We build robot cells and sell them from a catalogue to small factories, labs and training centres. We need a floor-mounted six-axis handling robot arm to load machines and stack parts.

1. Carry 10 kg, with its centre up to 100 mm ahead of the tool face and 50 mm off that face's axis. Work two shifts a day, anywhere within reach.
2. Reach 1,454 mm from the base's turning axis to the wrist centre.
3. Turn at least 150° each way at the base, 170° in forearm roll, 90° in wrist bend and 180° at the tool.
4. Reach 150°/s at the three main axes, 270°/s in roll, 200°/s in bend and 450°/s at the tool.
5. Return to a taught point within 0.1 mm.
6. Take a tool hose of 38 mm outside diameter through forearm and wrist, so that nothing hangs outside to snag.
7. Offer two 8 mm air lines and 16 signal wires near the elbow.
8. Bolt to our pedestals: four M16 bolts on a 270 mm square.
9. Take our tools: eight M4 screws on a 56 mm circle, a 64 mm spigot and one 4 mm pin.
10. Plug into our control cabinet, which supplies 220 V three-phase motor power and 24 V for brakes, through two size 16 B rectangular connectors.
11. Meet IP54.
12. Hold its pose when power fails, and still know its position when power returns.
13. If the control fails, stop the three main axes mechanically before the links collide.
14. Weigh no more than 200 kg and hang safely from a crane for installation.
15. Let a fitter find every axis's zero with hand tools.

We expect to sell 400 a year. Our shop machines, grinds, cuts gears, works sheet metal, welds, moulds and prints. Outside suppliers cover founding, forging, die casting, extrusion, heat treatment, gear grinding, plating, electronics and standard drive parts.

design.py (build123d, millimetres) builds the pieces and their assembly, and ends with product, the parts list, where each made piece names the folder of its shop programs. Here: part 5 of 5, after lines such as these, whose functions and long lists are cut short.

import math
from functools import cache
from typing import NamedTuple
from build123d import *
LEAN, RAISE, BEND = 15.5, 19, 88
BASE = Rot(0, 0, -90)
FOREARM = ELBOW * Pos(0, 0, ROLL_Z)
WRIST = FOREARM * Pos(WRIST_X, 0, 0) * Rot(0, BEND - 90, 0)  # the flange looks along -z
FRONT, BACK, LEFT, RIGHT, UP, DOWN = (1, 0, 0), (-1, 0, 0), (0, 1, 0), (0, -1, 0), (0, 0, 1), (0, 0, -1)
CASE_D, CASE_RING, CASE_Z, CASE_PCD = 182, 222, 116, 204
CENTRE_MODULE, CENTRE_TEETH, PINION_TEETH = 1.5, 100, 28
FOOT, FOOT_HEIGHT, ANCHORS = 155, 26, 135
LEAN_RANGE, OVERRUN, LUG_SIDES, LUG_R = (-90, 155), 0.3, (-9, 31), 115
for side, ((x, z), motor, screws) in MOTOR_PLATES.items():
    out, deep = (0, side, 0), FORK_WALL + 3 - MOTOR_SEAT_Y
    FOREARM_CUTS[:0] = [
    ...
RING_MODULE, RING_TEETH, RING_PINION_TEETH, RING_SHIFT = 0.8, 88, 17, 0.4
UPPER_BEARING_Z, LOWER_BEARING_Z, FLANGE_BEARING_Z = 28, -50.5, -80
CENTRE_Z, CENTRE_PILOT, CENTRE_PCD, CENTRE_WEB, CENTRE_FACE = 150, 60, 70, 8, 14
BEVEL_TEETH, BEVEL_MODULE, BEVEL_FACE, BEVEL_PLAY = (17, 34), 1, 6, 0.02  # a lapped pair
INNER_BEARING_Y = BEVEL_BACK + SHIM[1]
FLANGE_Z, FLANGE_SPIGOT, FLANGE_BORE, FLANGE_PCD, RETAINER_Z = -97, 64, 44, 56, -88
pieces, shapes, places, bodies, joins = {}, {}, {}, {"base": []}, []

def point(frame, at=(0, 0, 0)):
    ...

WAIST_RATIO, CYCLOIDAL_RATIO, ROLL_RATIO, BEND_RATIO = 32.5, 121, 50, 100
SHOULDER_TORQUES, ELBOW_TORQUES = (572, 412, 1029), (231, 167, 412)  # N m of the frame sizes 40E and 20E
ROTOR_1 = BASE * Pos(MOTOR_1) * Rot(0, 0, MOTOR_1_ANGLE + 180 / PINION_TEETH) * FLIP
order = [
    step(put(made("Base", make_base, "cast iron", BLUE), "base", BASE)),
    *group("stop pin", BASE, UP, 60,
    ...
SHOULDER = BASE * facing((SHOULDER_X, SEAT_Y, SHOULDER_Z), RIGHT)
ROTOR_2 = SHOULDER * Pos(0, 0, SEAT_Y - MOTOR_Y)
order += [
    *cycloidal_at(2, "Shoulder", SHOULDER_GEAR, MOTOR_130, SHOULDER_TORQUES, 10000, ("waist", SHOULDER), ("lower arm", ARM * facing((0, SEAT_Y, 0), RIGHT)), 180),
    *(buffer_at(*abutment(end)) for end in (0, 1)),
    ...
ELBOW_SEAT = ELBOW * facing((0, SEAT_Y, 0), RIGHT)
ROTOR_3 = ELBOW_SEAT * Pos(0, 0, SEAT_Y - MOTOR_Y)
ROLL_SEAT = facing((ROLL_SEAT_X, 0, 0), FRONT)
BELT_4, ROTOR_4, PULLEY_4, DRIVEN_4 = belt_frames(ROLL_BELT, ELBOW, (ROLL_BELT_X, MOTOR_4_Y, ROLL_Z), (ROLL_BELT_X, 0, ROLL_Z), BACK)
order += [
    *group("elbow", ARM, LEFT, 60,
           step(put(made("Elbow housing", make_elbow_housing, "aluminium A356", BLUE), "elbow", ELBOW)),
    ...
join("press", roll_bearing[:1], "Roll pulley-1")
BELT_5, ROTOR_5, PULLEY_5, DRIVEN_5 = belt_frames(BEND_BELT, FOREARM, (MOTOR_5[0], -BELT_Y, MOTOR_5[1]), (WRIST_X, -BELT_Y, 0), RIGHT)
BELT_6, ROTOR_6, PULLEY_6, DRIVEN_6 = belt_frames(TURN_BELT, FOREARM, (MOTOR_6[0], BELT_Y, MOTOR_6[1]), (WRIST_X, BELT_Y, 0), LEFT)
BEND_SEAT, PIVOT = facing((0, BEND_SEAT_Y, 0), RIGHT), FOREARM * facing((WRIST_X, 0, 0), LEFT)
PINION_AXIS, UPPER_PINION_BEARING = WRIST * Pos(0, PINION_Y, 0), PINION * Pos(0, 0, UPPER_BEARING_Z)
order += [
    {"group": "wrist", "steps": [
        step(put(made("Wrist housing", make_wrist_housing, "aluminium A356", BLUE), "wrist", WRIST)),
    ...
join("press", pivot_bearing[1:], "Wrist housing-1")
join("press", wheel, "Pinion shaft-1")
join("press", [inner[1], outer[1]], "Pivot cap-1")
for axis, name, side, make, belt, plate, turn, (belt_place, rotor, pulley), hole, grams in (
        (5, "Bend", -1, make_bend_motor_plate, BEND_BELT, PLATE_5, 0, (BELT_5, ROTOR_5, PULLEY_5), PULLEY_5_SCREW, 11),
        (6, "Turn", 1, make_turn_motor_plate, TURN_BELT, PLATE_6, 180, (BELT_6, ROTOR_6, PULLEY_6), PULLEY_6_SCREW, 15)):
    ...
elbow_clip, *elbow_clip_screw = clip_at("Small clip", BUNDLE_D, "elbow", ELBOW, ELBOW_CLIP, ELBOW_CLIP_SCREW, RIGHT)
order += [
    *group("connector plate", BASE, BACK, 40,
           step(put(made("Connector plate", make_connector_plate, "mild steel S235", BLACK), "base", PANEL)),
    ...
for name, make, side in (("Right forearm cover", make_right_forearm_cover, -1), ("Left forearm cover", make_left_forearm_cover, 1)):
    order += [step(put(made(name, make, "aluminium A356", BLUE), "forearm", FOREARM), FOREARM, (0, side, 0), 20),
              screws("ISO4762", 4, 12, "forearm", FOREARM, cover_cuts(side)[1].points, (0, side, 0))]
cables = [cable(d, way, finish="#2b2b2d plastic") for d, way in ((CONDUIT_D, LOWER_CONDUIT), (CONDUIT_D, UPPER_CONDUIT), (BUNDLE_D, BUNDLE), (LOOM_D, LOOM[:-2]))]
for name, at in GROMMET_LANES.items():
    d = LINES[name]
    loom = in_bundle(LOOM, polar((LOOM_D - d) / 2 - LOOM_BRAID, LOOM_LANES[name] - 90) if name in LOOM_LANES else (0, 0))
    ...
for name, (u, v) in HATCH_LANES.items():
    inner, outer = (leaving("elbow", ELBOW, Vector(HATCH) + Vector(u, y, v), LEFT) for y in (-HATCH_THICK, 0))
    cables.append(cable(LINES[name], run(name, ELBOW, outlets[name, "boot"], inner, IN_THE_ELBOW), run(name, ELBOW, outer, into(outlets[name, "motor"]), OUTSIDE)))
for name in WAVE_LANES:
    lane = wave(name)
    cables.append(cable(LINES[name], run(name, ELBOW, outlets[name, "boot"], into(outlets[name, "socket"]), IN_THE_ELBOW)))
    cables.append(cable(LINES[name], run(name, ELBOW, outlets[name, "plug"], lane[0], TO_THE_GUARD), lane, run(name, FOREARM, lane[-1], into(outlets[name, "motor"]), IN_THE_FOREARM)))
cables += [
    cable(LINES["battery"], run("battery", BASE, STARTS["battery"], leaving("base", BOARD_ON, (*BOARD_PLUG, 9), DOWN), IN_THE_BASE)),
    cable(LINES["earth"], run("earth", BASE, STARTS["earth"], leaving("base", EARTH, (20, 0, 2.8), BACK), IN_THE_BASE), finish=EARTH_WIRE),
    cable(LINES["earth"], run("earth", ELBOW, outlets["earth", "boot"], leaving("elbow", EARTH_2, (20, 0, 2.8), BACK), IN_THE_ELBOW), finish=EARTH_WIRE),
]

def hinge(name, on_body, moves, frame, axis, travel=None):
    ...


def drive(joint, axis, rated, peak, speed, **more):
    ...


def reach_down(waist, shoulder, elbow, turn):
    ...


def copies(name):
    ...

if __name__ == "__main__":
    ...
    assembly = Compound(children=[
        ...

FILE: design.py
        *copies("Cap screw M4x8"),  # Cap screw M4x8
        *copies("Power plug"),  # Power plug
        *copies("Encoder plug"),  # Encoder plug
        *copies("Connector bracket"),  # Connector bracket
        *copies("Wrist power socket"),  # Wrist power socket
        *copies("Wrist power plug"),  # Wrist power plug
        *copies("Wrist encoder socket"),  # Wrist encoder socket
        *copies("Wrist encoder plug"),  # Wrist encoder plug
        *copies("Harness boot"),  # Harness boot
        *copies("Hatch grommet"),  # Hatch grommet
        *copies("Hatch plate"),  # Hatch plate
        *copies("Lead guard"),  # Lead guard
        *copies("Insert"),  # Insert
        *copies("Rear cable tie"),  # Rear cable tie
        *copies("Belt cover"),  # Belt cover
        *copies("Guide bush"),  # Guide bush
        *copies("Liner seal"),  # Liner seal
        *copies("Button screw M3x12"),  # Button screw M3x12
        *copies("Elbow cover"),  # Elbow cover
        *copies("Cap screw M4x40"),  # Cap screw M4x40
        *copies("Right forearm cover"),  # Right forearm cover
        *copies("Left forearm cover"),  # Left forearm cover
    ])

    product = {
        "name": "Six-axis handling robot arm",
        "yearly": 400,
        "pieces": pieces,
        "bodies": bodies,
        # Cap screws are class 12.9, all screws go in with threadlocker, which seals those that reach grease, and covers, plates and the liner's hood lie on a liquid gasket
        "joins": joins,
        "joints": [
            hinge("waist", "base", "waist", BASE * Pos(0, 0, CASE_Z), UP, [-167, 167]),
            hinge("shoulder", "waist", "lower arm", SHOULDER, DOWN, [LEAN + end for end in LEAN_RANGE]),
            hinge("elbow", "lower arm", "elbow", ELBOW_SEAT, UP, [LEAN - RAISE - 80, LEAN - RAISE + 150]),
            hinge("roll", "elbow", "forearm", FOREARM * ROLL_SEAT, UP, [-190, 190]),
            hinge("bend", "forearm", "wrist", WRIST, LEFT, [-BEND - 105, 130 - BEND]),
            hinge("turn", "wrist", "flange", WRIST * Pos(0, 0, FLANGE_BEARING_Z), UP, [-210, 210]),
            hinge("centre wheel", "waist", "centre wheel", BASE * Pos(0, 0, CENTRE_Z), UP),
            hinge("rotor 1", "waist", "rotor 1", ROTOR_1, DOWN),
            hinge("rotor 2", "waist", "rotor 2", ROTOR_2, DOWN),
            hinge("rotor 3", "elbow", "rotor 3", ROTOR_3, UP),
            hinge("roll input", "elbow", "roll input", DRIVEN_4, DOWN),
            hinge("rotor 4", "elbow", "rotor 4", ROTOR_4, DOWN),
            hinge("bend input", "forearm", "bend input", DRIVEN_5, DOWN),
            hinge("rotor 5", "forearm", "rotor 5", ROTOR_5, DOWN),
            hinge("pinion shaft", "wrist", "pinion shaft", UPPER_PINION_BEARING, UP),
            # The bevel shaft runs in the forearm's pivot cap, in line with the bend: bending turns the flange too
            hinge("bevel shaft", "wrist", "bevel shaft", PIVOT * Pos(0, 0, INNER_BEARING_Y), UP),
            hinge("rotor 6", "forearm", "rotor 6", ROTOR_6, UP),
        ],
        "couples": [
            {"follows": "centre wheel", "drive": "waist", "ratio": -WAIST_RATIO, "between": ["Waist reducer input-1", "Waist reducer carrier-1"], "unit": True},
            {"follows": "rotor 1", "drive": "centre wheel", "ratio": -CENTRE_TEETH / PINION_TEETH, "between": ["Motor pinion-1", "Centre wheel-1"]},
            {"follows": "rotor 2", "drive": "shoulder", "ratio": CYCLOIDAL_RATIO, "between": ["Shoulder reducer input-1", "Shoulder reducer output-1"], "unit": True},
            {"follows": "rotor 3", "drive": "elbow", "ratio": -CYCLOIDAL_RATIO, "between": ["Elbow reducer input-1", "Elbow reducer output-1"], "unit": True},
            {"follows": "roll input", "drive": "roll", "ratio": -ROLL_RATIO, "between": ["Roll reducer input-1", "Roll reducer output-1"], "unit": True},
            {"follows": "rotor 4", "drive": "roll input", "between": ["Motor 4 pulley-1", "Roll pulley-1"], "belt": "Roll belt-1"},
            {"follows": "bend input", "drive": "bend", "ratio": -BEND_RATIO, "between": ["Bend reducer input-1", "Bend reducer housing-1"], "unit": True},
            {"follows": "rotor 5", "drive": "bend input", "between": ["Motor 5 pulley-1", "Bend pulley-1"], "belt": "Bend belt-1"},
            {"follows": "pinion shaft", "drive": "turn", "ratio": -RING_TEETH / RING_PINION_TEETH, "between": ["Pinion shaft-1", "Ring gear-1"]},
            {"follows": "bevel shaft", "drive": "pinion shaft", "ratio": -BEVEL_TEETH[1] / BEVEL_TEETH[0], "between": ["Bevel pinion-1", "Bevel wheel-1"]},
            {"follows": "rotor 6", "drive": "bevel shaft", "between": ["Motor 6 pulley-1", "Turn pulley-1"], "belt": "Turn belt-1"},
        ],
        "drives": [drive("waist", 1, 490, 1225, 169), drive("shoulder", 2, *SHOULDER_TORQUES[::2], 169), drive("elbow", 3, *ELBOW_TORQUES[::2], 169),
                   drive("roll", 4, 34, 100, 301), drive("bend", 5, 26, 57, 222), drive("turn", 6, 20, 40, 516, **{"with": "bend"})],
        "tools": [{"on": "Tool flange-1", "at": point(WRIST, (0, 0, FLANGE_Z)), "payload_kg": 10}],
        # The cabinet is left out. It holds the six drivers, the brake relays and the two-channel stop board, which drops the main contactor and the brakes.
        # Rails:  220 V three-phase from the drivers, which trip on overload and short circuit, through the power connector:
        #         motors 1 and 2 9.5 A (capped at 15.7 and 12.6 for 3 s, 1.5 mm2), motor 3 5.4 A (capped at 5.7 for 3 s, 0.75 mm2), motors 4 to 6 1.6 A at most (4.8 for 3 s, 0.34 mm2)
        #         24 V 4 A from the cabinet's fused brake supply, one relay an axis, in the motors' power cables; earth to the connector plate, the elbow housing and each motor
        #         5 V 1 A from the drivers' encoder inputs, through the encoder connector; 3.6 V 0.3 mA from the battery board keeps the encoders' counts
        #         The contacts bear these peaks: 40 A in the base's connector, 30 A in the large motors' plugs, 9 A in the wrist's connector, 6 A at the small motors.
        #         Power and encoder plugs differ in size everywhere, so that neither enters the other's socket.
        # Cables: drivers 1 and 2: a power (9) and an encoder cable (6) each, up the tube of axis 1 to the motors' plugs
        #         drivers 3 to 6: a power (10) and an encoder trunk (9) through the conduit to the boot in the elbow, where they branch without a joint:
        #         motors 3 (9 and 6) and 4 (5.5 and 4.5) through the hatch to their plugs; motors 5 and 6 (5.5 and 4.5 each) to the wrist's two connectors,
        #         and from there behind the guard, and between the sleeve and the liner of axis 4
        #         for the tool: two air tubes (8) and 16 user cores (7) from the base to the elbow
        # All are robot cables for 360 degrees of twist a metre, finished and tested on a bench. Their crimped contacts go down the tube, and then clip into their connectors;
        # their plugs pass the bare holes, and the slit grommets, cuffs and guard go on afterwards.
        # The leads of motors 5 and 6 pass through the roll belt's loop: to change that belt their two connectors are unplugged, the guard is drawn back with them, and axes 4 to 6 are zeroed again.
        "cables": cables,
        "order": order,
        "show": [
            {"move": reach_down(-85, 25, -5, 0), "seconds": 1},
            {"move": reach_down(-85, 62, -22, 0), "seconds": 0.7},
            {"move": reach_down(-85, 25, -5, 0), "seconds": 0.6},
            {"move": reach_down(85, 25, -5, 170), "seconds": 1.4},
            {"move": reach_down(85, 62, -22, 170), "seconds": 0.7},
            {"move": {"waist": 35, "shoulder": 15, "elbow": 5, "roll": 120, "bend": -40, "turn": -60}, "seconds": 1},
            {"move": {"waist": 0, "shoulder": 0, "elbow": 0, "roll": 0, "bend": 0, "turn": 0}, "seconds": 0.8},
        ],
        "stands": False,
        "mounted": ["Base-1"],
        "spec": {"grams": 176000, "volts": 220, "ip": 54, "mates": [["Base-1", f"holes {2 * ANCHORS}"], ["Tool flange-1", f"PCD {FLANGE_PCD}"]]},
    }
